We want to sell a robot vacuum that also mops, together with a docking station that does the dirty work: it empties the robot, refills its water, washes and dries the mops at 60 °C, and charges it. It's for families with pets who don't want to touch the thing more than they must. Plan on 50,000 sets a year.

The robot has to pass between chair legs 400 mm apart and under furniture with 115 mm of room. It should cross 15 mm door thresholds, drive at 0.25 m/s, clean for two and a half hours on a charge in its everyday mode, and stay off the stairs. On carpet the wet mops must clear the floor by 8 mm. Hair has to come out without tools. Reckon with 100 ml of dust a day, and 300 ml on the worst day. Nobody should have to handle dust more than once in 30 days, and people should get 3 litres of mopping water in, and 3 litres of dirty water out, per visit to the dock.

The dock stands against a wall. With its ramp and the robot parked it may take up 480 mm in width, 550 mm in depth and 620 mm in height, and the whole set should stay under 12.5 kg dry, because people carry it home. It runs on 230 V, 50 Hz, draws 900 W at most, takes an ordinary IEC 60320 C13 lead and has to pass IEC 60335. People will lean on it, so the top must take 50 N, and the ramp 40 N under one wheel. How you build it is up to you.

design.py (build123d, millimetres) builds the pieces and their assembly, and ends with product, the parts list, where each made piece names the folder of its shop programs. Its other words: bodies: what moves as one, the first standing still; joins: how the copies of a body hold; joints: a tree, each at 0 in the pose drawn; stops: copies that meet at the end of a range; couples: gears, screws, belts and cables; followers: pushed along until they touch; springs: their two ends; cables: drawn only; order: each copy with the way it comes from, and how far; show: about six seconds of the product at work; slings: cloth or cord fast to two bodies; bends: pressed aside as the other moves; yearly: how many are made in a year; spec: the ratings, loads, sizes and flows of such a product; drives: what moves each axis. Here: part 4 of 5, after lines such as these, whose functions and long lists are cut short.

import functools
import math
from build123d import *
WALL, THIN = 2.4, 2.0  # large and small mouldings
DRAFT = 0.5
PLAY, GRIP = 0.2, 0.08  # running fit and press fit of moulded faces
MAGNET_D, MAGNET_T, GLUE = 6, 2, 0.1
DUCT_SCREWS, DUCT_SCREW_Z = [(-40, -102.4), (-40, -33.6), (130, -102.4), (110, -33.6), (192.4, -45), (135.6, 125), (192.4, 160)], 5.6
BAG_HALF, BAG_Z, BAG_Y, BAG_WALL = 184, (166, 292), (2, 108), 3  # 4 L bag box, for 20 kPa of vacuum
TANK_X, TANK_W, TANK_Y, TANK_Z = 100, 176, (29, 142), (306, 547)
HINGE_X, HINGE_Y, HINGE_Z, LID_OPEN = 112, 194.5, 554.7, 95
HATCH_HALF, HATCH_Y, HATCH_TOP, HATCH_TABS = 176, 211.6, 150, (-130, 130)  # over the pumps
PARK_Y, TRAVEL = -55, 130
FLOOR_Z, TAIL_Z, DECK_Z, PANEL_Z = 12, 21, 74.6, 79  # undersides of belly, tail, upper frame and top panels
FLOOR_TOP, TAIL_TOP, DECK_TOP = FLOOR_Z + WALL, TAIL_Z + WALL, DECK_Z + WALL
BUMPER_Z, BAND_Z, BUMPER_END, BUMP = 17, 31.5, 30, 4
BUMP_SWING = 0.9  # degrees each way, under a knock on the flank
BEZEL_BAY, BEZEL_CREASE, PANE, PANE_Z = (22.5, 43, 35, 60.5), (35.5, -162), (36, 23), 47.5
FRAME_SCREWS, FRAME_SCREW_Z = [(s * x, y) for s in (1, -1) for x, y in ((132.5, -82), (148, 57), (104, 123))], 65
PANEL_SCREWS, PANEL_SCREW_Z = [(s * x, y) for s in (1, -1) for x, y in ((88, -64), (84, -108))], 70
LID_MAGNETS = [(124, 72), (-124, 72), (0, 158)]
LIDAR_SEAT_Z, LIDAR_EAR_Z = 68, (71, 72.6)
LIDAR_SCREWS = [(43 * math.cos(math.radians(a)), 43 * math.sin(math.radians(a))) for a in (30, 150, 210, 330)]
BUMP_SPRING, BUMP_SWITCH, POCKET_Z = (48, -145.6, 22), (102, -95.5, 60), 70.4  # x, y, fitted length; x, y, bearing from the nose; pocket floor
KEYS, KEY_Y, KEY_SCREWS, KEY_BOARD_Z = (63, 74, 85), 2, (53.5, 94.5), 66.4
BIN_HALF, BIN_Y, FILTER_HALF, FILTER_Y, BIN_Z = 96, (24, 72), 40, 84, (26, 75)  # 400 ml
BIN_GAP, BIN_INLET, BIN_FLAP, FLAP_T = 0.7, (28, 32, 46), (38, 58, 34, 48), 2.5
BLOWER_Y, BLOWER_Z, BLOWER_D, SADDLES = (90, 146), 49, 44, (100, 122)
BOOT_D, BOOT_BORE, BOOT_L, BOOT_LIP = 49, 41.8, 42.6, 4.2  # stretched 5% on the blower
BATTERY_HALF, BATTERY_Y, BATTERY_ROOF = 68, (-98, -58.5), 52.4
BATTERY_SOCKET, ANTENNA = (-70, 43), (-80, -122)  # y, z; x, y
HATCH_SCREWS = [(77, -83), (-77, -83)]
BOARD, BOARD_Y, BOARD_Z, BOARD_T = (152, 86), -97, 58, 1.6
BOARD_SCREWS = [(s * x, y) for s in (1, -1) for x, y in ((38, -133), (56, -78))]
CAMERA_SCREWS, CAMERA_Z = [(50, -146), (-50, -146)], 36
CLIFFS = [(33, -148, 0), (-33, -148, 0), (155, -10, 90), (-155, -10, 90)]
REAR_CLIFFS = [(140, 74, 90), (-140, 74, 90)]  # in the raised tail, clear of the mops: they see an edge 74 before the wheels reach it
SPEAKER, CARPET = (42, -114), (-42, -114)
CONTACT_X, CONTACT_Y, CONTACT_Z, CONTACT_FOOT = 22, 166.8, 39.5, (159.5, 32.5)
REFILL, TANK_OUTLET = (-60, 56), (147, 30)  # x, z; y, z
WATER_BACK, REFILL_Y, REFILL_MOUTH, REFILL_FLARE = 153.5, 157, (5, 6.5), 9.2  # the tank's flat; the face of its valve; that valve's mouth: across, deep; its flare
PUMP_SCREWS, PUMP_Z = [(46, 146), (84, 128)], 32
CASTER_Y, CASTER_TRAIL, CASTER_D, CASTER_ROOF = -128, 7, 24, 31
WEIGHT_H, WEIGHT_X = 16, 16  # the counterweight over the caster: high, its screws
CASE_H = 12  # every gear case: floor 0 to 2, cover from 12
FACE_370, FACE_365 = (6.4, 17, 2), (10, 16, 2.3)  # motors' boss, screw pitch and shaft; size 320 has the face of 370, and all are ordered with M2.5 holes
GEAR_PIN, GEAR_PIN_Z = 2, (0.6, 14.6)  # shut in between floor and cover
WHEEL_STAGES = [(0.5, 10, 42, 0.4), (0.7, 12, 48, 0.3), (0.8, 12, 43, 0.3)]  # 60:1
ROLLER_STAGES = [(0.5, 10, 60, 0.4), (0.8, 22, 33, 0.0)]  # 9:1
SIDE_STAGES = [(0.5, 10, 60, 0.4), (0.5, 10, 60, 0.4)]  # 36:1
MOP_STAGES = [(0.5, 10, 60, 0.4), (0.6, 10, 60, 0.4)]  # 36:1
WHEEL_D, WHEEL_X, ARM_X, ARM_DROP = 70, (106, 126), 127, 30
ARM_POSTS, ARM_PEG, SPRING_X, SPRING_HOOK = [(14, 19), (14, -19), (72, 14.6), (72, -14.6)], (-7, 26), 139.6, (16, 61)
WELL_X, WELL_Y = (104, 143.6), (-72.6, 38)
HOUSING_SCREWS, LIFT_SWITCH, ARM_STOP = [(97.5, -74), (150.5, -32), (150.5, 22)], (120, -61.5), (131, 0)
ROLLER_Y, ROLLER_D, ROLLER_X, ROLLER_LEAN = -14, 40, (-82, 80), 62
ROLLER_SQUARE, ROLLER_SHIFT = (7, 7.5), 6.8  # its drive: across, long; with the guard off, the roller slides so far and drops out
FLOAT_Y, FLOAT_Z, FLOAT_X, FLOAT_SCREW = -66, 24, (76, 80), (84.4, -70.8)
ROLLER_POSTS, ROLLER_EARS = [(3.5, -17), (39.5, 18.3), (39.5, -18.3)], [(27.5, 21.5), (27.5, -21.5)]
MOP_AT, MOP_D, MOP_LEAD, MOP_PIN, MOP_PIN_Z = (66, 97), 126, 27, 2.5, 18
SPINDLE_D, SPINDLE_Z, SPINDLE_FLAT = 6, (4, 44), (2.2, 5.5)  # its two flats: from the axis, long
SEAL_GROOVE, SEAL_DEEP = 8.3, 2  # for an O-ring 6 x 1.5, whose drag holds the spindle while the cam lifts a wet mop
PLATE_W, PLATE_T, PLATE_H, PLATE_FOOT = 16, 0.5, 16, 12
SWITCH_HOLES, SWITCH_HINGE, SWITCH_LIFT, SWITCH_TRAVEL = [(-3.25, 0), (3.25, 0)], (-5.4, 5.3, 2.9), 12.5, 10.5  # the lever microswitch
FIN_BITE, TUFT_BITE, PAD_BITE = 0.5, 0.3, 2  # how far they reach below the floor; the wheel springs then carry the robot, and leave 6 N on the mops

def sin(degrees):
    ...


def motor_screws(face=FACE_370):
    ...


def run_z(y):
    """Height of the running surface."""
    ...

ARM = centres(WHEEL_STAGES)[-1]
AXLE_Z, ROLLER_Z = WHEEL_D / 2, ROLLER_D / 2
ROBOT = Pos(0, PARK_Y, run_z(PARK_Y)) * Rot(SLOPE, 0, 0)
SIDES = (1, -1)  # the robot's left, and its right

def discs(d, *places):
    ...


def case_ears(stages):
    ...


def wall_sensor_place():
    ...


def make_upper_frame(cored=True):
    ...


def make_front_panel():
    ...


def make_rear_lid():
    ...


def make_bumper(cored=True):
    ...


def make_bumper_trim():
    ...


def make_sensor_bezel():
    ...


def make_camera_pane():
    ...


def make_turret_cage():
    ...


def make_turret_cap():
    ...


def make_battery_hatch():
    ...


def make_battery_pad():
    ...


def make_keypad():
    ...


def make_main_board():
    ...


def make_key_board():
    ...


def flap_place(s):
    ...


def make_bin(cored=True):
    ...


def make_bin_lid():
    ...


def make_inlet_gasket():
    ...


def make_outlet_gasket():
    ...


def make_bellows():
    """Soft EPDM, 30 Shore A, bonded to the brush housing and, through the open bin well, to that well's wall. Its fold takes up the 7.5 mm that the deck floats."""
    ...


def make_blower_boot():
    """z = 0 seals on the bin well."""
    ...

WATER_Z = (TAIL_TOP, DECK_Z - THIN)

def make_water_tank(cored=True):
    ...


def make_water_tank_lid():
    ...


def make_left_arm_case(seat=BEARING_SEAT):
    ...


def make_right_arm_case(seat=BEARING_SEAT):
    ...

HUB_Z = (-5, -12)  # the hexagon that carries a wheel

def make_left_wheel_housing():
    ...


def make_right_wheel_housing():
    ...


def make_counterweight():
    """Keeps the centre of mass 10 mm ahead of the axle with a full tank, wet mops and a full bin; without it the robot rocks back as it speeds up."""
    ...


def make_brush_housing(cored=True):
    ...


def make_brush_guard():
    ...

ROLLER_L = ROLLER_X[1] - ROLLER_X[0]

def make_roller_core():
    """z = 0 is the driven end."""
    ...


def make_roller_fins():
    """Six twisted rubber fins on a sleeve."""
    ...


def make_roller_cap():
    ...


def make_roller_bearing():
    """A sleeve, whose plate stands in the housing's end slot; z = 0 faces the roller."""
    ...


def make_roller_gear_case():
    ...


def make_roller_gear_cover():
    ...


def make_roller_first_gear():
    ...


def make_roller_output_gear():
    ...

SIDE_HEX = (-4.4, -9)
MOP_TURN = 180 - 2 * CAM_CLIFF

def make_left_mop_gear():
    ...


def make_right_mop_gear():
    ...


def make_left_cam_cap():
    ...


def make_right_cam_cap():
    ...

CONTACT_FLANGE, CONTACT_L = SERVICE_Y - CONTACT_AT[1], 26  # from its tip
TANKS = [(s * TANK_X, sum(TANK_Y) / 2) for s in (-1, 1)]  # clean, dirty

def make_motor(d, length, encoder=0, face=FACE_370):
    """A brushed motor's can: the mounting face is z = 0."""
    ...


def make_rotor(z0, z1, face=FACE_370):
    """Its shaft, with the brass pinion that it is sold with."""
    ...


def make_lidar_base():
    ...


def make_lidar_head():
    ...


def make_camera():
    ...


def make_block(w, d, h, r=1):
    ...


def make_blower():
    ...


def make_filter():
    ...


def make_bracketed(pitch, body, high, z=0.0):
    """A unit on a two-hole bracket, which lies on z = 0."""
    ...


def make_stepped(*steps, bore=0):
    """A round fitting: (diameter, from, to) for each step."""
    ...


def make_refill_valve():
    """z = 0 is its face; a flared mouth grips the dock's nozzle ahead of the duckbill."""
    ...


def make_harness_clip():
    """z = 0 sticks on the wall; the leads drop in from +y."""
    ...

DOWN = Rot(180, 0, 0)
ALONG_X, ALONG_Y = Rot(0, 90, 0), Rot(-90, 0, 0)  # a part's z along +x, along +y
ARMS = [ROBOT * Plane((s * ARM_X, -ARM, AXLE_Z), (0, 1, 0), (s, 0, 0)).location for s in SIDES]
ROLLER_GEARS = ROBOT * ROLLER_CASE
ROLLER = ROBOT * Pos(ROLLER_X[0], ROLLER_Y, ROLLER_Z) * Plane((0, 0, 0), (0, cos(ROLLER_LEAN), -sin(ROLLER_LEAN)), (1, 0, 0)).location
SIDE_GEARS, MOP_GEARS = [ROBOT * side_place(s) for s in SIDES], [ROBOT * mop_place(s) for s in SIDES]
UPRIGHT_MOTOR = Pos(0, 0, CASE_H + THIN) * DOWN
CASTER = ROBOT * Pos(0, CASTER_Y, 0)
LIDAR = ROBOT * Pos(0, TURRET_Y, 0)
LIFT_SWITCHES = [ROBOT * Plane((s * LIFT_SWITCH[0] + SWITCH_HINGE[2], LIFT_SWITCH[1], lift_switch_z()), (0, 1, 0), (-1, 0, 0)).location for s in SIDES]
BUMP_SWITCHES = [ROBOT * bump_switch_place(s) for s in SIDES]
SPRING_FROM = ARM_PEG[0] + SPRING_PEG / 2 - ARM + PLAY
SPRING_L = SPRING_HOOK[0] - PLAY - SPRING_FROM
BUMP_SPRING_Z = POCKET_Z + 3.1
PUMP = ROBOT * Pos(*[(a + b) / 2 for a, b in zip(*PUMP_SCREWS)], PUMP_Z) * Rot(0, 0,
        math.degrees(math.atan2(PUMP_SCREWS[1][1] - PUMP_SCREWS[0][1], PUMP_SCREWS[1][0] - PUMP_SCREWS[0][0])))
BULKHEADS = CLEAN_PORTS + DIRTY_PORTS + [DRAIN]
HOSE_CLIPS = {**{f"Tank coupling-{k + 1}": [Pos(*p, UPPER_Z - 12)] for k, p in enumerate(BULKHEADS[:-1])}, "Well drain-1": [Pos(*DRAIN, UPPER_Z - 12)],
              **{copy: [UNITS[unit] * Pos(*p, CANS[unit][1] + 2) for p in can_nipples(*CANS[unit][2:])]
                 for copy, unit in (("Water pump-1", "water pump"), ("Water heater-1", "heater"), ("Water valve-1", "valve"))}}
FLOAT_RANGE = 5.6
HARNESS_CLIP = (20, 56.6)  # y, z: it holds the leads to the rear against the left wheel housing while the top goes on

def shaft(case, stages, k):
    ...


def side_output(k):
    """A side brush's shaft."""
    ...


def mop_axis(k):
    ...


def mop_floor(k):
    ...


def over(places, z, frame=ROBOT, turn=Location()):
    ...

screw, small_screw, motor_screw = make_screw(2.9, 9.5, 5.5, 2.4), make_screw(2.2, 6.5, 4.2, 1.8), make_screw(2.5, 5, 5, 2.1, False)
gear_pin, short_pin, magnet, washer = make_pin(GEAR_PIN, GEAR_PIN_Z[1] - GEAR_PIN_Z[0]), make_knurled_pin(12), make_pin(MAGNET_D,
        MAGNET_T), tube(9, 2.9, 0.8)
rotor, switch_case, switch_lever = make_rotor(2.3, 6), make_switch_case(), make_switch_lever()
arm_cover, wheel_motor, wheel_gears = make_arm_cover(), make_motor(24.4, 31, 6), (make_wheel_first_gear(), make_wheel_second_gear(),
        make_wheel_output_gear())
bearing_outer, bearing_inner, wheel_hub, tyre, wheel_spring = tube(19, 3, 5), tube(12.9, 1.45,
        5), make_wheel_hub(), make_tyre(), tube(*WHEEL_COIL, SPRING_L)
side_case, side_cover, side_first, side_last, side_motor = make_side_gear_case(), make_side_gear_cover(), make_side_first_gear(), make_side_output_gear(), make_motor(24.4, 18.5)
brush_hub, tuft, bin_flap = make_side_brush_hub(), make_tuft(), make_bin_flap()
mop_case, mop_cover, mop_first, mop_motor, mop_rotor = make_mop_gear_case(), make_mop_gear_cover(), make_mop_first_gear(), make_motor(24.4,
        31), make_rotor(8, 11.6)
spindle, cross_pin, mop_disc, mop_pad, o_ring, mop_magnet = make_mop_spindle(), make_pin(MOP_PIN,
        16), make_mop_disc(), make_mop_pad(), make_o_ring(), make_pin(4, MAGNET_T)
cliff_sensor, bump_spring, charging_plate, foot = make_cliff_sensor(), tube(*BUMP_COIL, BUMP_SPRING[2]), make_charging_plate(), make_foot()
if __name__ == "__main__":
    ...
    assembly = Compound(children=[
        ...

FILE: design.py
        CASTER * Pos(0, 0, 46) * screw,  # Caster screw-1
        CASTER * Pos(0, 0, CASTER_ROOF + WALL) * make_counterweight(),  # Counterweight-1
        *[CASTER * Pos(s * WEIGHT_X, 0, CASTER_ROOF + WALL + WEIGHT_H) * washer for s in SIDES],  # Weight washer
        *[CASTER * Pos(s * WEIGHT_X, 0, CASTER_ROOF + WALL + WEIGHT_H + 0.8) * screw for s in SIDES],  # Weight screw
        *[ROBOT * Pos(x, y, z) * Rot(0, 0, a) * cliff_sensor for places, z in ((CLIFFS, FLOOR_TOP), (REAR_CLIFFS, TAIL_TOP)) for x, y, a in places],  # Cliff sensor
        ROBOT * Pos(*SPEAKER, FLOOR_TOP) * make_stepped((20, 0, 2), (12, 2, 4)),  # Speaker-1
        ROBOT * Pos(*CARPET, FLOOR_TOP) * make_stepped((16, 0, 10)),  # Carpet sensor-1
        ROBOT * wall_sensor_place() * Pos(-3.4, 0) * make_block(6, 13.8, 14),  # Wall sensor-1
        ROBOT * Pos(0, 164, CONTACT_Z) * ALONG_Y * make_stepped((6, 0, 8.5)),  # Dock sensor-1
        ARMS[0] * make_left_arm_case(),  # Left arm case-1
        ARMS[1] * make_right_arm_case(),  # Right arm case-1
        *[arm * arm_cover for arm in ARMS],  # Arm cover
        *[at * small_screw for arm in ARMS for at in over(ARM_POSTS, CASE_H + THIN, arm)],  # Arm screw
        *[arm * wheel_motor for arm in ARMS],  # Wheel motor
        *[arm * rotor for arm in ARMS],  # Wheel rotor
        *[at * motor_screw for arm in ARMS for at in over(motor_screws(), THIN, arm)],  # Wheel motor screw
        *[shaft(arm, WHEEL_STAGES, k) * Pos(0, 0, GEAR_PIN_Z[0]) * gear_pin for arm in ARMS for k in (1, 2)],  # Wheel gear pin
        *[shaft(arm, WHEEL_STAGES, 1) * wheel_gears[0] for arm in ARMS],  # Wheel first gear
        *[shaft(arm, WHEEL_STAGES, 2) * wheel_gears[1] for arm in ARMS],  # Wheel second gear
        *[shaft(arm, WHEEL_STAGES, 3) * wheel_gears[2] for arm in ARMS],  # Wheel output gear
        *[arm * Pos(ARM, 0, HUB_Z[0]) * bearing_outer for arm in ARMS],  # Bearing outer ring
        *[arm * Pos(ARM, 0, HUB_Z[0]) * bearing_inner for arm in ARMS],  # Bearing inner ring
        *[arm * Pos(ARM, 0) * wheel_hub for arm in ARMS],  # Wheel hub
        *[arm * Pos(ARM, 0) * tyre for arm in ARMS],  # Tyre
        *[arm * Pos(ARM, 0, HUB_Z[1] - 0.2 - THIN) * DOWN * screw for arm in ARMS],  # Hub screw
        ROBOT * make_left_wheel_housing(),  # Left wheel housing-1
        ROBOT * make_right_wheel_housing(),  # Right wheel housing-1
        ROBOT * Pos(WELL_X[0] - THIN, HARNESS_CLIP[0], AXLE_Z) * Rot(0, DRAFT, 0) * Pos(0, 0, HARNESS_CLIP[1] - AXLE_Z) * Rot(90, -90, 0) * make_harness_clip(),  # Harness clip-1
        *[ROBOT * Pos(s * x, y, AXLE_Z + THIN) * screw for s in SIDES for x, y in HOUSING_SCREWS],  # Housing screw
        *[ROBOT * Pos(s * SPRING_X, SPRING_FROM, SPRING_HOOK[1]) * ALONG_Y * wheel_spring for s in SIDES],  # Wheel spring
        *[at * switch_case for at in LIFT_SWITCHES],  # Lift switch
        *[at * Pos(*SWITCH_HINGE) * Rot(0, 0, SWITCH_LIFT) * switch_lever for at in LIFT_SWITCHES],  # Lift lever
        ROBOT * make_brush_housing(),  # Brush housing-1
        *[ROBOT * Pos(s * (FLOAT_X[0] + 12), FLOAT_Y, FLOAT_Z) * Rot(0, -s * 90, 0) * short_pin for s in SIDES],  # Float pin
        *[ROBOT * Pos(s * FLOAT_SCREW[0], FLOAT_SCREW[1], FLOAT_Z + 1.6) * washer for s in SIDES],  # Float washer
        *[ROBOT * Pos(s * FLOAT_SCREW[0], FLOAT_SCREW[1], FLOAT_Z + 2.4) * screw for s in SIDES],  # Float screw
        ROBOT * make_brush_guard(),  # Brush guard-1
        ROBOT * make_bellows(),  # Bellows-1
        ROLLER * make_roller_core(),  # Roller core-1
        ROLLER * make_roller_fins(),  # Roller fins-1
        ROLLER * Pos(0, 0, ROLLER_L) * make_roller_cap(),  # Roller cap-1
        ROBOT * Plane((ROLLER_X[1] + PLAY, ROLLER_Y, ROLLER_Z), (0, 1, 0), (1, 0, 0)).location * make_roller_bearing(),  # Roller bearing-1
        ROLLER_GEARS * make_roller_gear_case(),  # Roller gear case-1
        ROLLER_GEARS * make_roller_gear_cover(),  # Roller gear cover-1
        *[at * small_screw for at in over(ROLLER_POSTS, CASE_H + THIN, ROLLER_GEARS)],  # Roller cover screw
        *[at * small_screw for at in over(ROLLER_EARS, THIN, ROLLER_GEARS)],  # Roller case screw
        ROLLER_GEARS * make_motor(27.7, 32.6, face=FACE_365),  # Roller motor-1
        ROLLER_GEARS * make_rotor(2.3, 6, FACE_365),  # Roller rotor-1
        *[at * motor_screw for at in over(motor_screws(FACE_365), THIN, ROLLER_GEARS)],  # Roller motor screw
        shaft(ROLLER_GEARS, ROLLER_STAGES, 1) * Pos(0, 0, GEAR_PIN_Z[0]) * gear_pin,  # Roller gear pin-1
        shaft(ROLLER_GEARS, ROLLER_STAGES, 1) * make_roller_first_gear(),  # Roller first gear-1
        shaft(ROLLER_GEARS, ROLLER_STAGES, 2) * make_roller_output_gear(),  # Roller output gear-1
        *[case * side_case for case in SIDE_GEARS],  # Side gear case
        *[case * side_cover for case in SIDE_GEARS],  # Side gear cover
        *[at * screw for case in SIDE_GEARS for at in over(case_ears(SIDE_STAGES), CASE_H + THIN, case)],  # Side drive screw
        *[case * UPRIGHT_MOTOR * side_motor for case in SIDE_GEARS],  # Side motor
        *[case * UPRIGHT_MOTOR * rotor for case in SIDE_GEARS],  # Side rotor
        *[at * motor_screw for case in SIDE_GEARS for at in over(motor_screws(), THIN, case * UPRIGHT_MOTOR)],  # Side motor screw
        *[shaft(case, SIDE_STAGES, 1) * Pos(0, 0, GEAR_PIN_Z[0]) * gear_pin for case in SIDE_GEARS],  # Side gear pin
        *[shaft(case, SIDE_STAGES, 1) * side_first for case in SIDE_GEARS],  # Side first gear
        *[side_output(k) * side_last for k in (0, 1)],  # Side output gear
        *[side_output(k) * brush_hub for k in (0, 1)],  # Side brush hub
        *[side_output(k) * Rot(0, 0, a) * tuft for k in (0, 1) for a in (0, 120, 240)],  # Tuft
        *[side_output(k) * Pos(0, 0, z) * mop_magnet for k in (0, 1) for z in (SIDE_HEX[1], SIDE_HEX[1] - MAGNET_T)],  # Brush magnet
        *[case * mop_case for case in MOP_GEARS],  # Mop gear case
        *[case * mop_cover for case in MOP_GEARS],  # Mop gear cover
        *[at * screw for case in MOP_GEARS for at in over(case_ears(MOP_STAGES), CASE_H + THIN, case)],  # Mop drive screw
        *[case * UPRIGHT_MOTOR * mop_motor for case in MOP_GEARS],  # Mop motor
        *[case * UPRIGHT_MOTOR * mop_rotor for case in MOP_GEARS],  # Mop rotor
        *[at * motor_screw for case in MOP_GEARS for at in over(motor_screws(), THIN, case * UPRIGHT_MOTOR)],  # Mop motor screw
        *[shaft(case, MOP_STAGES, 1) * Pos(0, 0, GEAR_PIN_Z[0]) * gear_pin for case in MOP_GEARS],  # Mop gear pin
        *[shaft(case, MOP_STAGES, 1) * mop_first for case in MOP_GEARS],  # Mop first gear
        mop_axis(0) * make_left_mop_gear(),  # Left mop gear-1
        mop_axis(1) * make_right_mop_gear(),  # Right mop gear-1
        mop_axis(0) * make_left_cam_cap(),  # Left cam cap-1
        mop_axis(1) * make_right_cam_cap(),  # Right cam cap-1
        *[mop_floor(k) * Pos(0, 0, SPINDLE_Z[0]) * spindle for k in (0, 1)],  # Mop spindle
        *[mop_axis(k) * Pos(-8, 0, MOP_PIN_Z) * ALONG_X * cross_pin for k in (0, 1)],  # Cam pin
        *[mop_axis(k) * Pos(0, 0, -SEAL_DEEP / 2) * o_ring for k in (0, 1)],  # Spindle seal
        *[mop_floor(k) * mop_disc for k in (0, 1)],  # Mop disc
        *[mop_floor(k) * Pos(0, 0, SPINDLE_Z[0] - MAGNET_T) * mop_magnet for k in (0, 1)],  # Mop magnet
        *[mop_floor(k) * Pos(0, 0, -PAD_BITE) * mop_pad for k in (0, 1)],  # Mop pad
        ROBOT * make_water_tank(),  # Water tank-1
        ROBOT * Pos(0, 0, WATER_Z[1]) * make_water_tank_lid(),  # Water tank lid-1
        ROBOT * Pos(REFILL[0], REFILL_Y, REFILL[1]) * ALONG_Y * make_refill_valve(),  # Refill valve-1
        ROBOT * Pos(-39, *TANK_OUTLET) * ALONG_X * make_stepped((5, 0, 4), (3, 4, 10), bore=2),  # Hose barb-1
        PUMP * make_bracketed(math.dist(*PUMP_SCREWS), discs(26), 38),  # Dosing pump-1
        *[at * screw for at in over(PUMP_SCREWS, PUMP_Z + THIN)],  # Pump screw
        ROBOT * Pos(0, BLOWER_Y[0], BLOWER_Z) * ALONG_Y * make_blower(),  # Blower-1
        ROBOT * Pos(0, BLOWER_Y[0] - BOOT_LIP, BLOWER_Z) * ALONG_Y * make_blower_boot(),  # Blower boot-1
        *[ROBOT * Pos(s * CONTACT_X, CONTACT_Y, CONTACT_FOOT[1]) * charging_plate for s in SIDES],  # Charging plate
        *[ROBOT * Pos(s * CONTACT_X, CONTACT_FOOT[0], CONTACT_FOOT[1] + PLATE_T) * screw for s in SIDES],  # Plate screw
        ROBOT * Pos(BATTERY_HALF + 3, *BATTERY_SOCKET) * make_block(8, 11.7, 8),  # Battery socket-1
        ROBOT * make_camera(),  # Camera-1
        *[at * screw for at in over(CAMERA_SCREWS, CAMERA_Z + THIN)],  # Camera screw
        ROBOT * Pos(0, BOARD_Y, BOARD_Z) * make_main_board(),  # Main board-1
        *[at * small_screw for at in over(BOARD_SCREWS, BOARD_Z + BOARD_T)],  # Board screw
        ROBOT * make_upper_frame(),  # Upper frame-1
        *[at * screw for at in over(FRAME_SCREWS, FRAME_SCREW_Z - THIN, turn=DOWN)],  # Frame screw
        ROBOT * Pos(*ANTENNA, DECK_Z) * DOWN * make_block(40, 8, 0.6),  # Antenna-1
        LIDAR * make_lidar_base(),  # Lidar base-1
        LIDAR * make_lidar_head(),  # Lidar head-1
        LIDAR * make_turret_cage(),  # Turret cage-1
        LIDAR * make_turret_cap(),  # Turret cap-1
        *[at * screw for at in over(LIDAR_SCREWS, LIDAR_EAR_Z[1] + THIN, LIDAR)],  # Lidar screw
        ROBOT * Pos(0, KEY_Y, DECK_Z) * make_keypad(),  # Keypad-1
        ROBOT * Pos(KEYS[1], KEY_Y, KEY_BOARD_Z) * make_key_board(),  # Key board-1
        *[ROBOT * Pos(x, KEY_Y, KEY_BOARD_Z) * DOWN * small_screw for x in KEY_SCREWS],  # Key board screw
        *[at * magnet for at in over(LID_MAGNETS, DECK_TOP - MAGNET_T)],  # Frame magnet
        *[at * switch_case for at in BUMP_SWITCHES],  # Bumper switch
        *[at * Pos(*SWITCH_HINGE) * Rot(0, 0, SWITCH_LIFT) * switch_lever for at in BUMP_SWITCHES],  # Bumper lever
        *[ROBOT * Pos(s * BUMP_SPRING[0], BUMP_SPRING[1] + 0.05, BUMP_SPRING_Z) * ALONG_Y * bump_spring for s in SIDES],  # Bumper spring
        ROBOT * make_bumper(),  # Bumper-1
        ROBOT * make_bumper_trim(),  # Bumper trim-1
        ROBOT * make_sensor_bezel(),  # Sensor bezel-1
        ROBOT * Pos(0, -169.2, PANE_Z) * Rot(90, 0, 0) * make_camera_pane(),  # Camera pane-1
        ROBOT * make_front_panel(),  # Front panel-1
        *[at * screw for at in over(PANEL_SCREWS, PANEL_SCREW_Z - THIN, turn=DOWN)],  # Panel screw
        ROBOT * Pos(0, sum(BATTERY_Y) / 2, BATTERY_ROOF - 2) * make_battery_pad(),  # Battery pad-1
        ROBOT * Pos(0, sum(BATTERY_Y) / 2, FLOOR_Z + THIN) * make_block(134, 38, 37, 8),  # Battery-1
        ROBOT * Pos(0, 0, FLOOR_Z) * make_battery_hatch(),  # Battery hatch-1
        *[at * screw for at in over(HATCH_SCREWS, FLOOR_Z, turn=DOWN)],  # Hatch screw
        ROBOT * make_bin(),  # Bin-1
        ROBOT * Pos(0, 0, BIN_Z[1]) * make_bin_lid(),  # Bin lid-1
        ROBOT * Pos(0, FILTER_Y - 0.9, BIN_Z[0] + 24) * Rot(90, 0, 0) * make_filter(),  # Filter-1
        *[ROBOT * flap_place(s) * bin_flap for s in SIDES],  # Bin flap
        ROBOT * Pos(0, BIN_Y[0] + 0.35, sum(BIN_INLET[1:]) / 2) * Rot(90, 0, 0) * make_inlet_gasket(),  # Inlet gasket-1
        ROBOT * Pos(0, FILTER_Y - 0.3, BLOWER_Z) * ALONG_Y * make_outlet_gasket(),  # Outlet gasket-1
        ROBOT * make_rear_lid(),  # Rear lid-1
        *[at * magnet for at in over(LID_MAGNETS, DECK_TOP)],  # Lid magnet
    ])


# ================================================================ the product
SHELL, DARK, PALE, INNER = "#66686b plastic", "#1b1c1e plastic", "#a2a4a6 plastic", "#3a3c3f plastic"
NATURAL, BLUE = "#eeeadc plastic", "#2c4a9a plastic"
ACETAL = "acetal (POM)"
MADE = [  # material, finish, pieces
    ("ABS V0", SHELL, "Bay housing, Service hatch, Middle shell, Upper shell"),
    ("ABS", SHELL, "Front cover, Bumper, Sensor bezel, Front panel, Rear lid"),
    ("ABS", PALE, "Dock base, Ramp"),
    ("PC-ABS", PALE, "Turret cage, Turret cap"),
    ("ABS", "#dcdddf paint", "Bumper trim"),
    ("PC-ABS", "#dcdddf paint", "Dock lid"),
    ("ABS V0", DARK, "Bag box, Manifold, Board cover"),
    ("PC V0", DARK, "Service panel, Dryer duct"),
    ("ABS", DARK, "Cover grip, Duct cover, Chassis, Battery hatch, Left wheel housing, Right wheel housing, Left arm case, Right arm case, Wheel hub"),
    ("ABS", INNER, "Upper frame, Tank frame, Bag door, Brush housing, Brush guard, Roller core, Mop disc"),
    ("PA6", BLUE, "Side gear case, Side gear cover, Mop gear case, Mop gear cover"),
    ("ABS", "clear", "Bin, Bin lid, Water tank, Water tank lid"),
    ("PC", "#050506 plastic", "Camera pane"),
    ("PP", INNER, "Wash tray, Dirty tank, Tank lid, Tank handle, Standpipe"),
    ("PP", "#d9e2e6 plastic", "Clean tank"),
    ("PVC", PALE, "Riser"),
    (ACETAL, NATURAL, "Wheel first gear, Wheel output gear, Roller output gear, Side output gear, Left mop gear, Right mop gear, Left cam cap, Right cam cap, Roller bearing"),
    (ACETAL, DARK, "Caster fork"),
    ("PA6", NATURAL, "Wheel second gear, Roller first gear, Side first gear, Mop first gear, Roller cap"),
    ("PA6", DARK, "Caster wheel, Side brush hub, Arm cover, Roller gear case, Roller gear cover"),
    ("TPE", "black rubber", "Tyre"),
    ("rubber EPDM", "#c8352c rubber", "Roller fins"),
    ("rubber EPDM", "black rubber", "Bellows, Keypad, Bin flap"),
    ("silicone", "#b9bcc0 rubber", "Blower boot"),
    ("foam", "black foam", "Port seal, Door gasket, Vacuum gasket, Inlet gasket, Outlet gasket, Tank gasket, Battery pad, Motor filter"),
    ("felt", "#8f9194 felt", "Mop pad"),
    ("free-cutting steel 11SMnPb30", "nickel", "Mop spindle"),
    ("sintered steel", "blackened steel", "Counterweight"),
    ("brass C260", "nickel", "Charging plate"),
    ("FR4", "green", "Main board, Key board, Dock board"),
]
STANDARD = {
    "TAPPING 2.9x9.5": "Unit screw, Bay screw, Rear screw, Middle screw, Dock board screw, Supply screw, Vacuum screw, Bag box screw, Upper screw, Purifier screw, Caster screw, Weight screw, Hub screw, Housing screw, Float screw, "
                       "Side drive screw, Mop drive screw, Pump screw, Plate screw, Camera screw, Frame screw, Lidar screw, Panel screw, Hatch screw",
    "TAPPING 2.2x6.5": "Arm screw, Roller cover screw, Roller case screw, Board screw, Key board screw, Duct screw, Board cover screw",
    "ISO7045 M2.5x5": "Wheel motor screw, Roller motor screw, Side motor screw, Mop motor screw",  # with a locking patch
    "ISO2338 2x14": "Wheel gear pin, Roller gear pin, Side gear pin, Mop gear pin",
    "ISO2338 2.5x16": "Cam pin", "ISO4035 M8x1": "Contact nut, Coupling nut",
    "MAGNET 6x2": "Box magnet, Cover magnet, Frame magnet, Lid magnet", "MAGNET 4x2": "Mop magnet, Brush magnet",
    "BEARING 6800": "Bearing outer ring, Bearing inner ring", "ORING 6x1.5": "Spindle seal", "FOOT 10x2": "Foot",
}
WHEEL_MOTOR = "brushed DC motor 370, 14.4 V, 4800 rpm, 8 mN m, with Hall encoder and 10 tooth pinion"
ROLLER_MOTOR = "brushed DC motor 365, 14.4 V, 11000 rpm, 9 mN m, with 10 tooth pinion"
SIDE_MOTOR = "brushed DC motor 320, 14.4 V, 5800 rpm, 1.5 mN m, with 10 tooth pinion"
MOP_MOTOR = "brushed DC motor 370, 14.4 V, 6100 rpm, 7.5 mN m, with 10 tooth pinion"
SWITCH = "lever microswitch 12.8 x 5.8 with solder lugs, 30 V 0.1 A"
SCANNER = "360 degree lidar unit with motor, 5 V 1.5 W"
UNITS_BOUGHT = {  # what it is sold as, material, finish, grams
    "Wheel motor": (WHEEL_MOTOR, "steel", "zinc steel", 55), "Wheel rotor": (WHEEL_MOTOR, "brass", "brass", 1),
    "Roller motor": (ROLLER_MOTOR, "steel", "zinc steel", 63), "Roller rotor": (ROLLER_MOTOR, "brass", "brass", 1),
    "Side motor": (SIDE_MOTOR, "steel", "zinc steel", 29), "Side rotor": (SIDE_MOTOR, "brass", "brass", 1),
    "Mop motor": (MOP_MOTOR, "steel", "zinc steel", 51), "Mop rotor": (MOP_MOTOR, "brass", "brass", 1),
    "Lift switch": (SWITCH, "pbt", DARK, 0.5), "Lift lever": (SWITCH, "stainless steel 301", "stainless steel", 0.1),
    "Bumper switch": (SWITCH, "pbt", DARK, 0.5), "Bumper lever": (SWITCH, "stainless steel 301", "stainless steel", 0.1),
    "Lidar base": (SCANNER, "PC", DARK, 110), "Lidar head": (SCANNER, "PC", "#08080a plastic", 60),
    "Camera": ("camera module with two line lasers, 5 V 1 W", "PC", DARK, 22),
    "Cliff sensor": ("infrared cliff sensor module 3.3 V", "PC", DARK, 2),
    "Wall sensor": ("infrared wall sensor module 3.3 V", "PC", DARK, 2),
    "Dock sensor": ("infrared transceiver module 3.3 V", "PC", DARK, 1),
    "Carpet sensor": ("ultrasonic carpet sensor module 16 mm, 3.3 V", "PC", DARK, 4),
    "Speaker": ("voice speaker 20 mm with leads, 8 ohm 1 W", "steel", "blackened steel", 3),
    "Battery": ("lithium-ion battery pack 4S2P 18650, 14.4 V 4930 mAh, with protection board and thermistor", "PVC", "#e2531f plastic", 400),
    "Battery socket": ("three-way blade socket for the battery pack, 10 A, with leads", "pa6", NATURAL, 2),  # the pack's blades slide into it from below
    "Antenna": ("adhesive 2.4 GHz antenna 40 x 8 with U.FL lead", "FR4", DARK, 1),
    "Blower": ("brushless suction blower 14.4 V 55 W, 9000 Pa, with built-in driver", "PBT-GF30", INNER, 150),
    "Filter": ("pleated HEPA filter 76 x 44 x 11 in a foam frame", "foam", "white", 9),
    "Dosing pump": ("peristaltic pump with two outlets, 5 V 1 W", "PP", NATURAL, 38),
    "Refill valve": ("silicone duckbill check valve 8 mm with a flared mouth", "silicone", "#b9bcc0 rubber", 0.5),
    "Harness clip": ("adhesive flat cable clip 18 x 6", "pa6", NATURAL, 0.3),
    "Hose barb": ("hose barb for 2.5 x 4 hose", "ABS", NATURAL, 0.2),
    "Tuft": ("tuft of nylon bristles, 38 mm", "nylon bristles", "#151515 plastic", 0.2),
    "Hinge pin": ("knurled steel pin 3 x 24", "steel", "zinc steel", 1.3), "Float pin": ("knurled steel pin 3 x 12", "steel", "zinc steel", 0.7),
    "Caster axle": ("steel dowel pin 3 x 20", "steel", "zinc steel", 1.1),
    **dict.fromkeys(("Float washer", "Weight washer"), ("large washer ISO7093 M3, 9 x 0.8", "steel", "zinc steel", 0.35)),
    "Caster washer": ("large washer ISO7093 M3.5, 11 x 0.8", "steel", "zinc steel", 0.5),
    "Charging contact": ("spring-loaded panel-mount charging contact M8 x 1, 3 A, 1 N, 4 mm stroke", "brass", "nickel", 5),
    "Beacon": ("infrared beacon and receiver module 5 V", "PC", DARK, 1),
    "Refill nozzle": ("silicone refill nozzle with hose barb", "silicone", "#b9bcc0 rubber", 2),
    "Strainer": ("suction strainer for 5 x 7 hose", "PP", INNER, 3),
    "Water pump": ("diaphragm water pump 24 V 5 W", "PP", NATURAL, 75),
    "Air pump": ("diaphragm vacuum pump 24 V 6 W, with relief valve at 8 kPa", "PP", NATURAL, 75),
    "Water valve": ("double solenoid water valve 24 V 3 W, one inlet, two outlets, both normally closed", "PP", INNER, 65),
    "Water heater": ("flow heater 230 V 600 W with thermostat and thermal fuse, in an insulating case", "PPS-GF40", INNER, 140),
    "Thermistor": ("NTC temperature sensor 10k, double insulated, 3.3 V", "PPS-GF40", DARK, 1),
    "Dryer": ("fan 50 mm with PTC heater, 24 V 22 W, with thermal fuse", "PBT-GF30", DARK, 70),
    "Power supply": ("enclosed power supply 24 V 108 W, 4.5 A, 99 x 97 x 30, with bracket", "aluminium", "aluminium", 250),
    "Mains inlet": ("IEC appliance inlet C14, 10 A, with fuse, snap-in, 2.4 mm panel", "pa6", DARK, 17),
    "Vacuum motor": ("vacuum motor 230 V 800 W with impeller and thermal cut-out", "steel", "zinc steel", 950),
    "Dust bag": ("nonwoven dust bag 4 L with collar", "fabric", "white fabric", 35),
    "Tank coupling": ("bulkhead tank coupling M8 x 1 with O-rings and hose barb", "PP", NATURAL, 3),
    "Well drain": ("bulkhead drain M8 x 1 with O-ring and hose barb", "PP", NATURAL, 2),
    "Hose clip": ("ear clip for 5 x 7 hose", "stainless steel 304", "stainless steel", 0.5),
    "Tank valve": ("spring-loaded tank valve with O-ring and side ports", "PP", NATURAL, 3),
    "Check valve": ("silicone duckbill check valve for 10 mm bore", "silicone", "#b9bcc0 rubber", 2),
    "Float valve": ("float shut-off valve for 10 mm bore, with barb", "PP", NATURAL, 3),
    "Silver cartridge": ("silver-ion cartridge with a stainless thread-forming stud 6 x 12", "PP", NATURAL, 20),
    "Level sensor": ("contactless capacitive water level sensor 5 V", "PC", DARK, 3),
    "Plasma purifier": ("plasma air purifier module with fan, 24 V 6 W", "ABS V0", INNER, 260),
}
pieces = {name: {"folder": name.lower().replace(" ", "_"), "material": material, "finish": finish} for material, finish, names in MADE
          for name in names.split(", ")}
pieces |= {name: {"folder": name.lower().replace(" ", "_"), "material": "spring steel", "finish": "zinc steel"} for name in ("Wheel spring", "Bumper spring")}
pieces |= {name: {"bought": standard} for standard, names in STANDARD.items() for name in names.split(", ")}
pieces |= {name: dict(zip(("bought", "material", "finish", "grams"), unit)) for name, unit in UNITS_BOUGHT.items()}
for name in ("Wheel motor", "Roller motor", "Side motor", "Mop motor"):
    pieces[name]["threads"] = [{"male": False, "d": 2.5, "pitch": 0.45, "from": [*p, 0], "to": [*p, -3.6]}
                               for p in motor_screws(FACE_365 if name == "Roller motor" else FACE_370)]
pieces["Charging contact"]["threads"] = [{"male": True, "d": 8, "pitch": 1, "from": [0, 0, CONTACT_FLANGE], "to": [0, 0, CONTACT_L]}]
pieces["Tank coupling"]["threads"] = pieces["Well drain"]["threads"] = [{"male": True, "d": 8, "pitch": 1, "from": [0, 0, WALL], "to": [0, 0, -5]}]
pieces["Silver cartridge"]["threads"] = [{"male": True, "d": 6, "pitch": -2, "from": [0, 0, 0], "to": [0, 0, -12]}]
pieces["Tuft"]["flexible"] = True


def one(names, k=1):
    return [f"{name}-{k}" for name in names.split(", ")]


def many(name, count, group=1):
    """The copies of a piece, or one group of them."""
    return [f"{name}-{n + 1}" for n in range((group - 1) * count, group * count)]


def point(frame, x=0, y=0, z=0):
    return [round(v, 4) for v in (frame * Pos(x, y, z)).position]


def way(frame, x=0, y=0, z=1):
    return [round(v, 6) for v in (frame * Pos(x, y, z)).position - frame.position]


def hinge(name, on, frame, z=0, moves=None, **more):
    return {"name": name, "type": "hinge", "on": on, "moves": moves or name, "at": point(frame, z=z), "axis": way(frame), **more}


def slide(name, on, frame, at, axis, travel, **more):
    return {"name": name, "type": "slide", "on": on, "moves": name, "at": point(frame, *at), "axis": way(frame, *axis), "range": [0, travel], **more}


def put(copies, direction=None, travel=20):
    return {"put": copies if isinstance(copies, list) else [copies], **({"from": direction, "travel": travel} if direction else {})}


def group(name, steps, direction, travel):
    return [{"group": name, "steps": steps}, put("@" + name, direction, travel)]


def train(name, on, case, stages, copies, motor_frame):
    """Bodies, hinges and meshes of a gear train, from its rotor to the shaft before the last; copies: rotor first, output last."""
    names = [f"{name} rotor"] + [f"{name} gear {k}" for k in range(1, len(stages))] + [name]
    for k, (_, small, large, _) in enumerate(stages):
        bodies[names[k]] = [copies[k]]
        joints.append(hinge(names[k], on, shaft(case, stages, k), motor_frame if k == 0 else 7))
        couples.insert(0, {"follows": names[k], "drive": names[k + 1], "ratio": -large / small, "between": copies[k:k + 2]})


WORLD = Location()
UP, UNDER, AHEAD, ASTERN, LEFT, RIGHT = [way(ROBOT, *v) for v in ((0, 0, 1), (0, 0, -1), (0, -1, 0), (0, 1, 0), (1, 0, 0), (-1, 0, 0))]
ABOVE, BELOW, BEFORE, BEHIND = [0, 0, 1], [0, 0, -1], [0, -1, 0], [0, 1, 0]
MOPS_UP = {"left mop lift": MOP_TURN, "right mop lift": MOP_TURN}
SWING_BACK = round((BUMP_SPRING[0] + 3.1) * sin(BUMP_SWING), 2)  # of the bumper's middle
bodies = {
    "dock": ["Dock base-1"],
    "dock lid": ["Dock lid-1"],
    "clean tank": one("Clean tank, Tank valve, Silver cartridge, Tank gasket, Tank lid, Tank handle"),
    "dirty tank": ["Dirty tank-1", *many("Standpipe", 2), *one("Float valve, Check valve"), *one("Tank gasket, Tank lid, Tank handle", 2)],
    "front cover": [*one("Front cover, Cover grip"), *many("Cover magnet", 4)],
    "robot": [*one("Chassis, Counterweight, Speaker, Carpet sensor, Wall sensor, Dock sensor, Left wheel housing, Right wheel housing, Water tank, Water tank lid, Refill valve, Hose barb, Dosing pump, Blower, Blower boot, Camera, "
                   "Main board, Upper frame, Lidar base, Turret cage, Turret cap, Keypad, Key board, Front panel, Battery, Battery pad, Battery socket, Battery hatch, Antenna, Harness clip"),
              *[copy for name, count in {"Cliff sensor": 6, "Housing screw": 6, "Wheel spring": 2, "Lift switch": 2, "Float washer": 2, "Float screw": 2,
                                         "Weight washer": 2, "Weight screw": 2, "Side gear case": 2, "Side gear cover": 2, "Side drive screw": 4,
                                         "Side motor": 2, "Side motor screw": 4, "Side gear pin": 2, "Mop gear case": 2, "Mop gear cover": 2,
                                         "Mop drive screw": 4, "Mop motor": 2, "Mop motor screw": 4, "Mop gear pin": 2,
                                         "Spindle seal": 2, "Pump screw": 2, "Charging plate": 2, "Plate screw": 2, "Camera screw": 2, "Board screw": 4,
                                         "Frame screw": 6, "Lidar screw": 4, "Key board screw": 2,
                                         "Frame magnet": 3, "Bumper switch": 2, "Bumper spring": 2, "Panel screw": 4, "Hatch screw": 2}.items()
                for copy in many(name, count)]],
    "caster": one("Caster fork, Caster washer, Caster screw"),
    "caster wheel": one("Caster wheel, Caster axle"),
    "brush deck": [*one("Brush housing, Brush guard, Bellows, Roller bearing, Roller gear case, Roller gear cover, Roller motor, Roller gear pin"),
                   *many("Float pin", 2), *many("Roller cover screw", 3),
                   *many("Roller case screw", 2), *many("Roller motor screw", 2)],
    "roller": one("Roller output gear, Roller core, Roller fins, Roller cap"),
    "lidar": ["Lidar head-1"],
    "bumper": one("Bumper, Bumper trim, Sensor bezel, Camera pane"),
    "rear lid": ["Rear lid-1", *many("Lid magnet", 3)],
    "bin": [*one("Bin, Bin lid, Filter, Inlet gasket, Outlet gasket"), *many("Bin flap", 2)],
}

joints = [
    hinge("dock lid", "dock", Pos(0, HINGE_Y, HINGE_Z) * Rot(0, -90, 0), range=[0, LID_OPEN], holds_by="hand"),  # open, it leans past centre on its stops
    *[slide(name, "dock", WORLD, (*at, TANK_Z[1]), ABOVE, 260, comes_out=True, lifts_off=True, after={"dock lid": LID_OPEN})
      for name, at in zip(("clean tank", "dirty tank"), TANKS)],
    slide("front cover", "dock", WORLD, (0, 0, sum(BAG_Z) / 2), BEFORE, 40, loose=True),  # four pairs of magnets hold it
    slide("robot", "dock", ROBOT, (0, 0, 0), (0, -1, 0), TRAVEL, lifts_off=True, comes_out=True, after=MOPS_UP),  # it rolls and steers on its own wheels, over the chocks and on across the floor
    hinge("caster", "robot", CASTER, 38),
    hinge("caster wheel", "caster", CASTER * Pos(0, CASTER_TRAIL, CASTER_D / 2) * ALONG_X),
    hinge("brush deck", "robot", ROBOT * Pos(0, FLOAT_Y, FLOAT_Z) * ALONG_X, range=[0, FLOAT_RANGE], holds_by="load"),  # its weight keeps it down, and the floor lifts it
    hinge("roller", "brush deck", shaft(ROLLER_GEARS, ROLLER_STAGES, 2)),
    hinge("lidar", "robot", LIDAR, 75),
    # a knock from ahead slides the bumper back on both switches; one on a flank swings it about its far tab on to that side's switch
    {"name": "bumper", "type": "turn-slide", "on": "robot", "moves": "bumper", "at": point(ROBOT, 0, BUMP_SPRING[1] - WALL / 2, DECK_TOP), "axis": ASTERN, "about": UP,
     "range": {"slide": [0, BUMP], "turn": [-BUMP_SWING, BUMP_SWING]}, "after": {"bumper.slide": SWING_BACK}},
    slide("rear lid", "robot", ROBOT, (0, 80, PANEL_Z), (0, 0, 1), 56, comes_out=True, lifts_off=True, after=MOPS_UP | {"robot": TRAVEL}),  # three pairs of magnets hold it
    slide("bin", "robot", ROBOT, (0, 48, BIN_Z[1]), (0, 0, 1), 52, comes_out=True, lifts_off=True, after=MOPS_UP | {"robot": TRAVEL, "rear lid": 56}),
]
couples, followers, springs, drives = [], [], [], [
    {"joint": "roller", "by": one("Roller motor, Roller rotor"), "rated": 0.065, "peak": 0.25, "speed": 7300},
    {"joint": "lidar", "by": one("Lidar base, Lidar head"), "rated": 0.005, "peak": 0.01, "speed": 1800},
]
stops = [
    {"joint": "dock lid", "at": 0, "between": one("Dock lid, Upper shell")}, {"joint": "dock lid", "at": LID_OPEN, "between": one("Dock lid, Tank frame")},
    {"joint": "brush deck", "at": 0, "between": one("Brush housing, Chassis")},
    {"joint": "brush deck", "at": FLOAT_RANGE, "between": one("Brush guard, Chassis")},
    *[{"joint": "bumper.slide", "at": at, "between": one("Bumper, Upper frame")} for at in (0, BUMP)],
    {"joint": "robot", "at": 0, "between": one("Charging plate, Charging contact")},
]
joins = [[*one(pair), how] for how, pairs in {
    "weld": ["Dryer duct, Service panel", "Tank handle, Tank lid", "Manifold, Bag box", "Water tank lid, Water tank", "Turret cap, Turret cage", "Left cam cap, Left mop gear",
             "Right cam cap, Right mop gear", "Tank valve, Clean tank"],  # ultrasonic
    "glue": ["Port seal, Dock base", "Riser, Dock base", "Door gasket, Bag door", "Vacuum gasket, Bag box", "Cover grip, Front cover",
             "Tank frame, Upper shell", "Beacon, Service panel", "Thermistor, Water heater", "Carpet sensor, Chassis", "Bumper trim, Bumper",
             "Speaker, Chassis", "Dock sensor, Chassis", "Wall sensor, Chassis", "Bellows, Brush housing", "Bellows, Upper frame",
             "Sensor bezel, Bumper", "Camera pane, Sensor bezel", "Keypad, Upper frame", "Harness clip, Left wheel housing", "Inlet gasket, Bin", "Outlet gasket, Bin",
             "Hose barb, Water tank", "Battery pad, Chassis", "Battery socket, Chassis", "Antenna, Upper frame", "Level sensor, Upper shell"],
    "press": ["Refill nozzle, Service panel", "Dust bag, Bag box", "Motor filter, Bag box", "Caster axle, Caster wheel", "Roller fins, Roller core", "Roller cap, Roller core",
              "Roller gear pin, Roller gear case", "Roller gear pin, Roller gear cover", "Refill valve, Water tank", "Blower boot, Blower", "Check valve, Standpipe"],
    "snap": ["Mains inlet, Middle shell", "Brush guard, Brush housing", "Tank lid, Clean tank", "Bag door, Bag box", "Bin lid, Bin"],
    "rests": ["Ramp, Dock base", "Wash tray, Dock base", "Strainer, Wash tray", "Filter, Bin"],  # the filter's foam frame is also squeezed between its rails and the bin's back
}.items() for pair in pairs] + [["Tank lid-2", "Dirty tank-1", "snap"], ["Float valve-1", "Standpipe-2", "press"],
                                ["Tank handle-2", "Tank lid-2", "weld"], ["Level sensor-2", "Tank frame-1", "glue"],
                                ["Level sensor-3", "Dock base-1", "glue"]] + [[copy, host + "-1", how] for name, count, host, how in [
    ("Foot", 6, "Dock base", "glue"), ("Box magnet", 4, "Bag box", "glue"), ("Cover magnet", 4, "Front cover", "glue"),
    ("Hinge pin", 2, "Tank frame", "press"), ("Standpipe", 2, "Dirty tank", "weld"), ("Cliff sensor", 6, "Chassis", "glue"),
    ("Float pin", 2, "Brush housing", "press"), ("Bin flap", 2, "Bin", "glue"),
    ("Frame magnet", 3, "Upper frame", "glue"), ("Bumper switch", 2, "Upper frame", "glue"), ("Lid magnet", 3, "Rear lid", "glue")]
            for copy in many(name, count)]
CLIPPED = [host for host, places in HOSE_CLIPS.items() for _ in places]
CLIPS = many("Hose clip", len(CLIPPED))  # those under the tanks come first
joins += [[clip, host, "clamp"] for clip, host in zip(CLIPS, CLIPPED)]
train("roller", "brush deck", ROLLER_GEARS, ROLLER_STAGES, one("Roller rotor, Roller first gear, Roller output gear"), -6)

wheel_steps, upright_steps, brush_steps = [], [], []
for k, (s, side) in enumerate(zip(SIDES, ("left", "right"))):
    n, Side, arm = k + 1, side.capitalize(), ARMS[k]
    case, housing, mop_gear, cam_cap = one(f"{Side} arm case, {Side} wheel housing, {Side} mop gear, {Side} cam cap")
    out, inward = way(arm), way(arm, z=-1)
    bodies |= {
        f"{side} arm": [case, *one("Arm cover, Wheel motor, Bearing outer ring", n), *many("Arm screw", 4, n), *many("Wheel motor screw", 2, n),
                        *many("Wheel gear pin", 2, n)],
        f"{side} wheel": one("Wheel output gear, Bearing inner ring, Wheel hub, Tyre, Hub screw", n),
        f"{side} lift lever": one("Lift lever", n), f"{side} bumper lever": one("Bumper lever", n),
        f"{side} brush": [*one("Side output gear, Side brush hub", n), *many("Brush magnet", 2, n), *many("Tuft", 3, n)],
        f"{side} mop": [mop_gear, cam_cap],
        f"{side} mop lift": one("Mop spindle, Cam pin, Mop disc, Mop magnet, Mop pad", n),
    }
    joints += [
        hinge(f"{side} arm", "robot", ROBOT * Pos(s * ARM_X, -ARM, AXLE_Z) * Rot(0, -90, 0), range=[0, ARM_DROP], holds_by="load", lifted=True),  # the robot's weight holds it up against its spring
        hinge(f"{side} wheel", f"{side} arm", shaft(arm, WHEEL_STAGES, 3)),
        hinge(f"{side} lift lever", "robot", LIFT_SWITCHES[k] * Pos(*SWITCH_HINGE) * DOWN, range=[0, SWITCH_TRAVEL]),
        hinge(f"{side} bumper lever", "robot", BUMP_SWITCHES[k] * Pos(*SWITCH_HINGE) * DOWN, range=[0, SWITCH_TRAVEL]),
        hinge(f"{side} brush", "robot", side_output(k)),
        hinge(f"{side} mop", "robot", mop_axis(k), 6),
        {"name": f"{side} mop lift", "type": "screw", "on": f"{side} mop", "moves": f"{side} mop lift", "at": point(mop_axis(k), z=MOP_PIN_Z),
         "axis": way(mop_axis(k), z=s), "pitch": s * MOP_LEAD, "range": [0, MOP_TURN],
         "holds_by": one("Spindle seal, Mop spindle", n)},  # the seal drags on the spindle, so the mop's motor lifts it when it runs backward
    ]
    train(f"{side} wheel", f"{side} arm", arm, WHEEL_STAGES, one("Wheel rotor, Wheel first gear, Wheel second gear, Wheel output gear", n), -6)
    train(f"{side} brush", "robot", SIDE_GEARS[k], SIDE_STAGES, one("Side rotor, Side first gear, Side output gear", n), 20)
    train(f"{side} mop", "robot", MOP_GEARS[k], MOP_STAGES, [*one("Mop rotor, Mop first gear", n), mop_gear], 20)
    drives += [
        {"joint": f"{side} wheel", "by": one("Wheel motor, Wheel rotor", n), "rated": 0.35, "peak": 0.8, "speed": 480},
        {"joint": f"{side} brush", "by": one("Side motor, Side rotor", n), "rated": 0.043, "peak": 0.15, "speed": 960},
        {"joint": f"{side} mop", "by": one("Mop motor, Mop rotor", n), "rated": 0.21, "peak": 0.43, "speed": 1010},
    ]
    stops += [{"joint": f"{side} arm", "at": 0, "between": [case, housing]},
              {"joint": f"{side} arm", "at": ARM_DROP, "between": [f"Arm cover-{n}", "Chassis-1"]},
              {"joint": f"{side} mop lift", "at": 0, "between": [f"Cam pin-{n}", mop_gear]},
              {"joint": f"{side} mop lift", "at": MOP_TURN, "between": [f"Cam pin-{n}", cam_cap]}]
    followers += [{"joint": f"{side} lift lever", "between": [f"Lift lever-{n}", case], "toward": -1},
                  {"joint": f"{side} bumper lever", "between": [f"Bumper lever-{n}", "Bumper-1"], "toward": -1}]
    springs += [{"copy": f"Wheel spring-{n}", "from": [f"{side} arm", point(ROBOT, s * SPRING_X, SPRING_FROM, SPRING_HOOK[1])],
                 "to": ["robot", point(ROBOT, s * SPRING_X, SPRING_FROM + SPRING_L, SPRING_HOOK[1])]},
                {"copy": f"Bumper spring-{n}", "from": ["bumper", point(ROBOT, s * BUMP_SPRING[0], BUMP_SPRING[1], BUMP_SPRING_Z)],
                 "to": ["robot", point(ROBOT, s * BUMP_SPRING[0], BUMP_SPRING[1] + BUMP_SPRING[2], BUMP_SPRING_Z)]}]
    joins += [[*one(pair, n), how] for pair, how in (("Tyre, Wheel hub", "overmould"), ("Bearing inner ring, Wheel output gear", "press"),
                                                     ("Cam pin, Mop spindle", "press"), ("Mop magnet, Mop disc", "glue"),
                                                     ("Mop magnet, Mop spindle", "magnet"))]
    joins += [[*one(f"{kind} gear pin, {kind} gear {half}", n), "press"] for kind in ("Side", "Mop") for half in ("case", "cover")]
    joins += [[pin, half, "press"] for pin in many("Wheel gear pin", 2, n)
              for half in (case, f"Arm cover-{n}")] + [[f"Bearing outer ring-{n}", case, "press"], [f"Lift switch-{n}", housing, "glue"]]
    joins += [[*one("Mop pad, Mop disc", n), "glue"]]  # hook-and-loop tape, which lets the pad peel off
    joins += [[copy, f"Side brush hub-{n}", "glue"] for copy in many("Tuft", 3, n)]
    shaft_magnet, hub_magnet = many("Brush magnet", 2, n)  # the brush pulls off by hand
    joins += [[shaft_magnet, f"Side output gear-{n}", "press"], [hub_magnet, f"Side brush hub-{n}", "glue"], [hub_magnet, shaft_magnet, "magnet"]]
    wheel_steps += group(f"{side} arm", [
        put(case), put(one("Bearing outer ring, Bearing inner ring", n), inward), put(one("Wheel motor, Wheel rotor", n), inward, 40),
        put(many("Wheel motor screw", 2, n), out), put(many("Wheel gear pin", 2, n), out),
        put(one("Wheel first gear, Wheel output gear", n), out, 30), put(one("Wheel second gear", n), out), put(one("Arm cover", n), out),
        put(many("Arm screw", 4, n), out),
        *group(f"{side} wheel", [put(one("Wheel hub", n)), put(one("Tyre", n), out, 25)], inward, 25), put(one("Hub screw", n), inward)], UP, 90)
    wheel_steps += [*group(f"{side} housing", [put(housing), put(one("Lift switch, Lift lever", n), UNDER, 45)], UP, 60),
                    put(many("Housing screw", 3, n), UP, 60), put(one("Wheel spring", n), UP, 30)]
    for kind, gears in (("Side", [f"Side output gear-{n}", f"Side first gear-{n}"]), ("Mop", [f"Mop first gear-{n}", mop_gear])):
        motor = group(f"{side} {kind} motor", [put(one(f"{kind} gear cover", n)), put(one(f"{kind} motor, {kind} rotor", n), UP),
                                               put(many(f"{kind} motor screw", 2, n), UNDER)], UP, 30)
        lift = [*group(f"{side} spindle", [put(one("Mop spindle", n)), put(one("Cam pin", n), LEFT)], UP, 60), put(cam_cap, UP, 30)] * (kind == "Mop")
        upright_steps += [put(one("Spindle seal", n), UP, 60)] * (kind == "Mop")
        upright_steps += [*group(f"{side} {kind} drive",
                                 [put(one(f"{kind} gear case", n)), put(one(f"{kind} gear pin", n), UP), *[put(gear, UP, 30) for gear in gears], *motor, *lift],
                                 UP, 90), put(many(f"{kind} drive screw", 2, n), UP, 60)]
    brush_steps += [put(shaft_magnet, UNDER),
                    *group(f"{side} brush", [put(one("Side brush hub", n)), put(hub_magnet, UP), put(many("Tuft", 3, n), UP)], UNDER, 20),
                    *group(f"{side} mop", [put(one("Mop disc", n)), put(one("Mop magnet", n), UP), put(one("Mop pad", n), UNDER)], UNDER, 20)]

robot_steps = [
    put("Chassis-1"),
    *group("caster", [put("Caster fork-1"), put("Caster wheel-1", UNDER, 30), put("Caster axle-1", LEFT, 30)], UNDER, 50), put("Caster washer-1", UP, 40),
    put("Caster screw-1", UP, 40),
    put("Counterweight-1", UP, 45), put(many("Weight washer", 2), UP, 30), put(many("Weight screw", 2), UP, 40),
    put([*many("Cliff sensor", 6), *one("Speaker, Carpet sensor, Wall sensor")], UP, 70), put("Dock sensor-1", ASTERN),
    *wheel_steps, put("Harness clip-1", RIGHT),
    *group("brush deck", [
        put("Brush housing-1"), put("Float pin-1", LEFT), put("Float pin-2", RIGHT),
        *group("roller drive", [put("Roller gear case-1"), put(one("Roller motor, Roller rotor"), LEFT), put(many("Roller motor screw", 2), RIGHT),
                                put("Roller gear pin-1", RIGHT), put("Roller first gear-1", RIGHT),
                                put("Roller output gear-1", RIGHT), put("Roller gear cover-1", RIGHT), put(many("Roller cover screw", 3), RIGHT)], RIGHT, 45),
        put(many("Roller case screw", 2), RIGHT), put("Bellows-1", ASTERN)], UP, 80),
    put(many("Float washer", 2), UP, 60), put(many("Float screw", 2), UP, 60),
    *upright_steps,
    *group("water tank", [put("Water tank-1"), put("Refill valve-1", ASTERN), put("Hose barb-1", LEFT), put("Water tank lid-1", UP)], UP, 60),
    put("Dosing pump-1", UP, 50), put(many("Pump screw", 2), UP, 50), put(many("Charging plate", 2), UP, 50), put(many("Plate screw", 2), UP, 55),
    *group("blower", [put("Blower-1"), put("Blower boot-1", AHEAD, 50)], UP, 60),
    put("Battery socket-1", UP, 30), put("Camera-1", UP, 45), put(many("Camera screw", 2), UP, 50), put("Main board-1", UP),
    put(many("Board screw", 4), UP, 25),
    *group("top", [
        put("Upper frame-1"), put(many("Frame magnet", 3), UP), put(one("Lidar base, Lidar head"), UP), put("Turret cage-1", UP, 30),
        put(many("Lidar screw", 4), UP, 35), put("Turret cap-1", UP),
        put(one("Keypad, Antenna"), UNDER), put("Key board-1", UNDER), put(many("Key board screw", 2), UNDER), put(one("Bumper switch, Bumper lever"), UP),
        put(one("Bumper switch, Bumper lever", 2), UP), put(many("Bumper spring", 2), UP),
        {"group": "bumper", "steps": [put("Bumper-1"), put("Bumper trim-1", UP), put("Sensor bezel-1", ASTERN, 30), put("Camera pane-1", AHEAD)]},
        {"put": ["@bumper"], "path": [way(ROBOT, z=7), way(ROBOT, 0, -4, 0), way(ROBOT, z=80)]},
        put("Front panel-1", UP, 40), put(many("Panel screw", 4), UNDER)], UP, 70),
    put(many("Frame screw", 6), UNDER, 70), put("Battery pad-1", UNDER, 55), put("Battery-1", UNDER, 55), put("Battery hatch-1", UNDER),
    put(many("Hatch screw", 2), UNDER, 25),
    {"group": "roller", "steps": [put("Roller core-1"), put("Roller fins-1", RIGHT, 180), put("Roller cap-1", LEFT), put("Roller bearing-1", LEFT)]},
    {"put": ["@roller"], "path": [way(ROBOT, ROLLER_SHIFT, 0, 0), way(ROBOT, z=-50)]},
    put("Brush guard-1", UNDER, 25),
    *brush_steps,
    *group("bin", [put("Bin-1"), put(many("Bin flap", 2), UP, 50), put("Filter-1", UP, 50), put("Inlet gasket-1", AHEAD), put("Outlet gasket-1", ASTERN),
                   put("Bin lid-1", UP)], UP, 60),
    *group("rear lid", [put("Rear lid-1"), put(many("Lid magnet", 3), UNDER)], UP, 30),
]
order = [
    put("Dock base-1"), put(["Duct cover-1", "Level sensor-3"], BELOW, 25), put([*many("Duct screw", len(DUCT_SCREWS)), *many("Foot", 6)], BELOW),
    put(one("Port seal, Riser, Wash tray"), ABOVE, 40), put("Strainer-1", ABOVE, 30),
    *group("service panel", [put("Service panel-1"), put("Dryer duct-1", BEHIND), put(many("Charging contact", 2), BEFORE), put(many("Contact nut", 2), BEHIND),
                             put("Refill nozzle-1", BEFORE),
                             put(one("Beacon, Water pump, Air pump, Water valve, Water heater, Dryer"), BEHIND, 45), put(many("Unit screw", 10), BEHIND, 40),
                             put(["Thermistor-1", *CLIPS[len(BULKHEADS):]], BEHIND)], ABOVE, 30),
    put("Bay housing-1", ABOVE, 220), put(many("Bay screw", 4), ABOVE, 90),
    {"put": ["Service hatch-1"], "turn": {"at": [0, HATCH_Y + WALL, run_z(HATCH_Y + WALL)], "axis": [-1, 0, 0], "angle": 6}, "path": [[0, 0.6, 6], [0, 30, 0]]},
    put(many("Rear screw", 2), BEHIND),
    put("Middle shell-1", ABOVE, 80), put(many("Middle screw", 4), ABOVE, 30), put(one("Dock board, Power supply"), ABOVE, 140),
    put([*many("Dock board screw", 4), *many("Supply screw", 2)], ABOVE, 30), put("Mains inlet-1", BEHIND, 40),
    *group("bag box", [put("Bag box-1"), put(many("Box magnet", 4), BEFORE), put(one("Manifold, Vacuum gasket"), BEHIND), put("Vacuum motor-1", BEHIND),
                       put(many("Vacuum screw", 4), BEHIND)], ABOVE, 150),
    put(many("Bag box screw", 2), ABOVE, 140), put("Board cover-1", ABOVE, 140), put(many("Board cover screw", 3), ABOVE, 140),
    *group("upper shell", [put("Upper shell-1"), put([*many("Tank coupling", 3), *one("Well drain, Level sensor, Plasma purifier")], ABOVE, 280),
                           put(many("Coupling nut", 4), BELOW), put(CLIPS[:len(BULKHEADS)], BELOW),
                           put(many("Purifier screw", 2), ABOVE, 260)], ABOVE, 30),
    put(many("Upper screw", 4), ABOVE, 270),
    *group("tank frame", [put("Tank frame-1"), put("Level sensor-2", BEFORE)], ABOVE, 60),
    *group("clean tank", [put("Clean tank-1"), put(one("Tank valve, Silver cartridge"), ABOVE, 250), put("Tank gasket-1", ABOVE),
                          *group("clean lid", [put("Tank lid-1"), put("Tank handle-1", ABOVE)], ABOVE, 35)], ABOVE, 270),
    *group("dirty tank", [put("Dirty tank-1"), put(many("Standpipe", 2), ABOVE, 250), put(one("Float valve, Check valve"), ABOVE, 40), put("Tank gasket-2", ABOVE),
                          *group("dirty lid", [put("Tank lid-2"), put("Tank handle-2", ABOVE)], ABOVE, 35)], ABOVE, 270),
    put("Dock lid-1", ABOVE), put("Hinge pin-1", [1, 0, 0], 115), put("Hinge pin-2", [-1, 0, 0], 115),
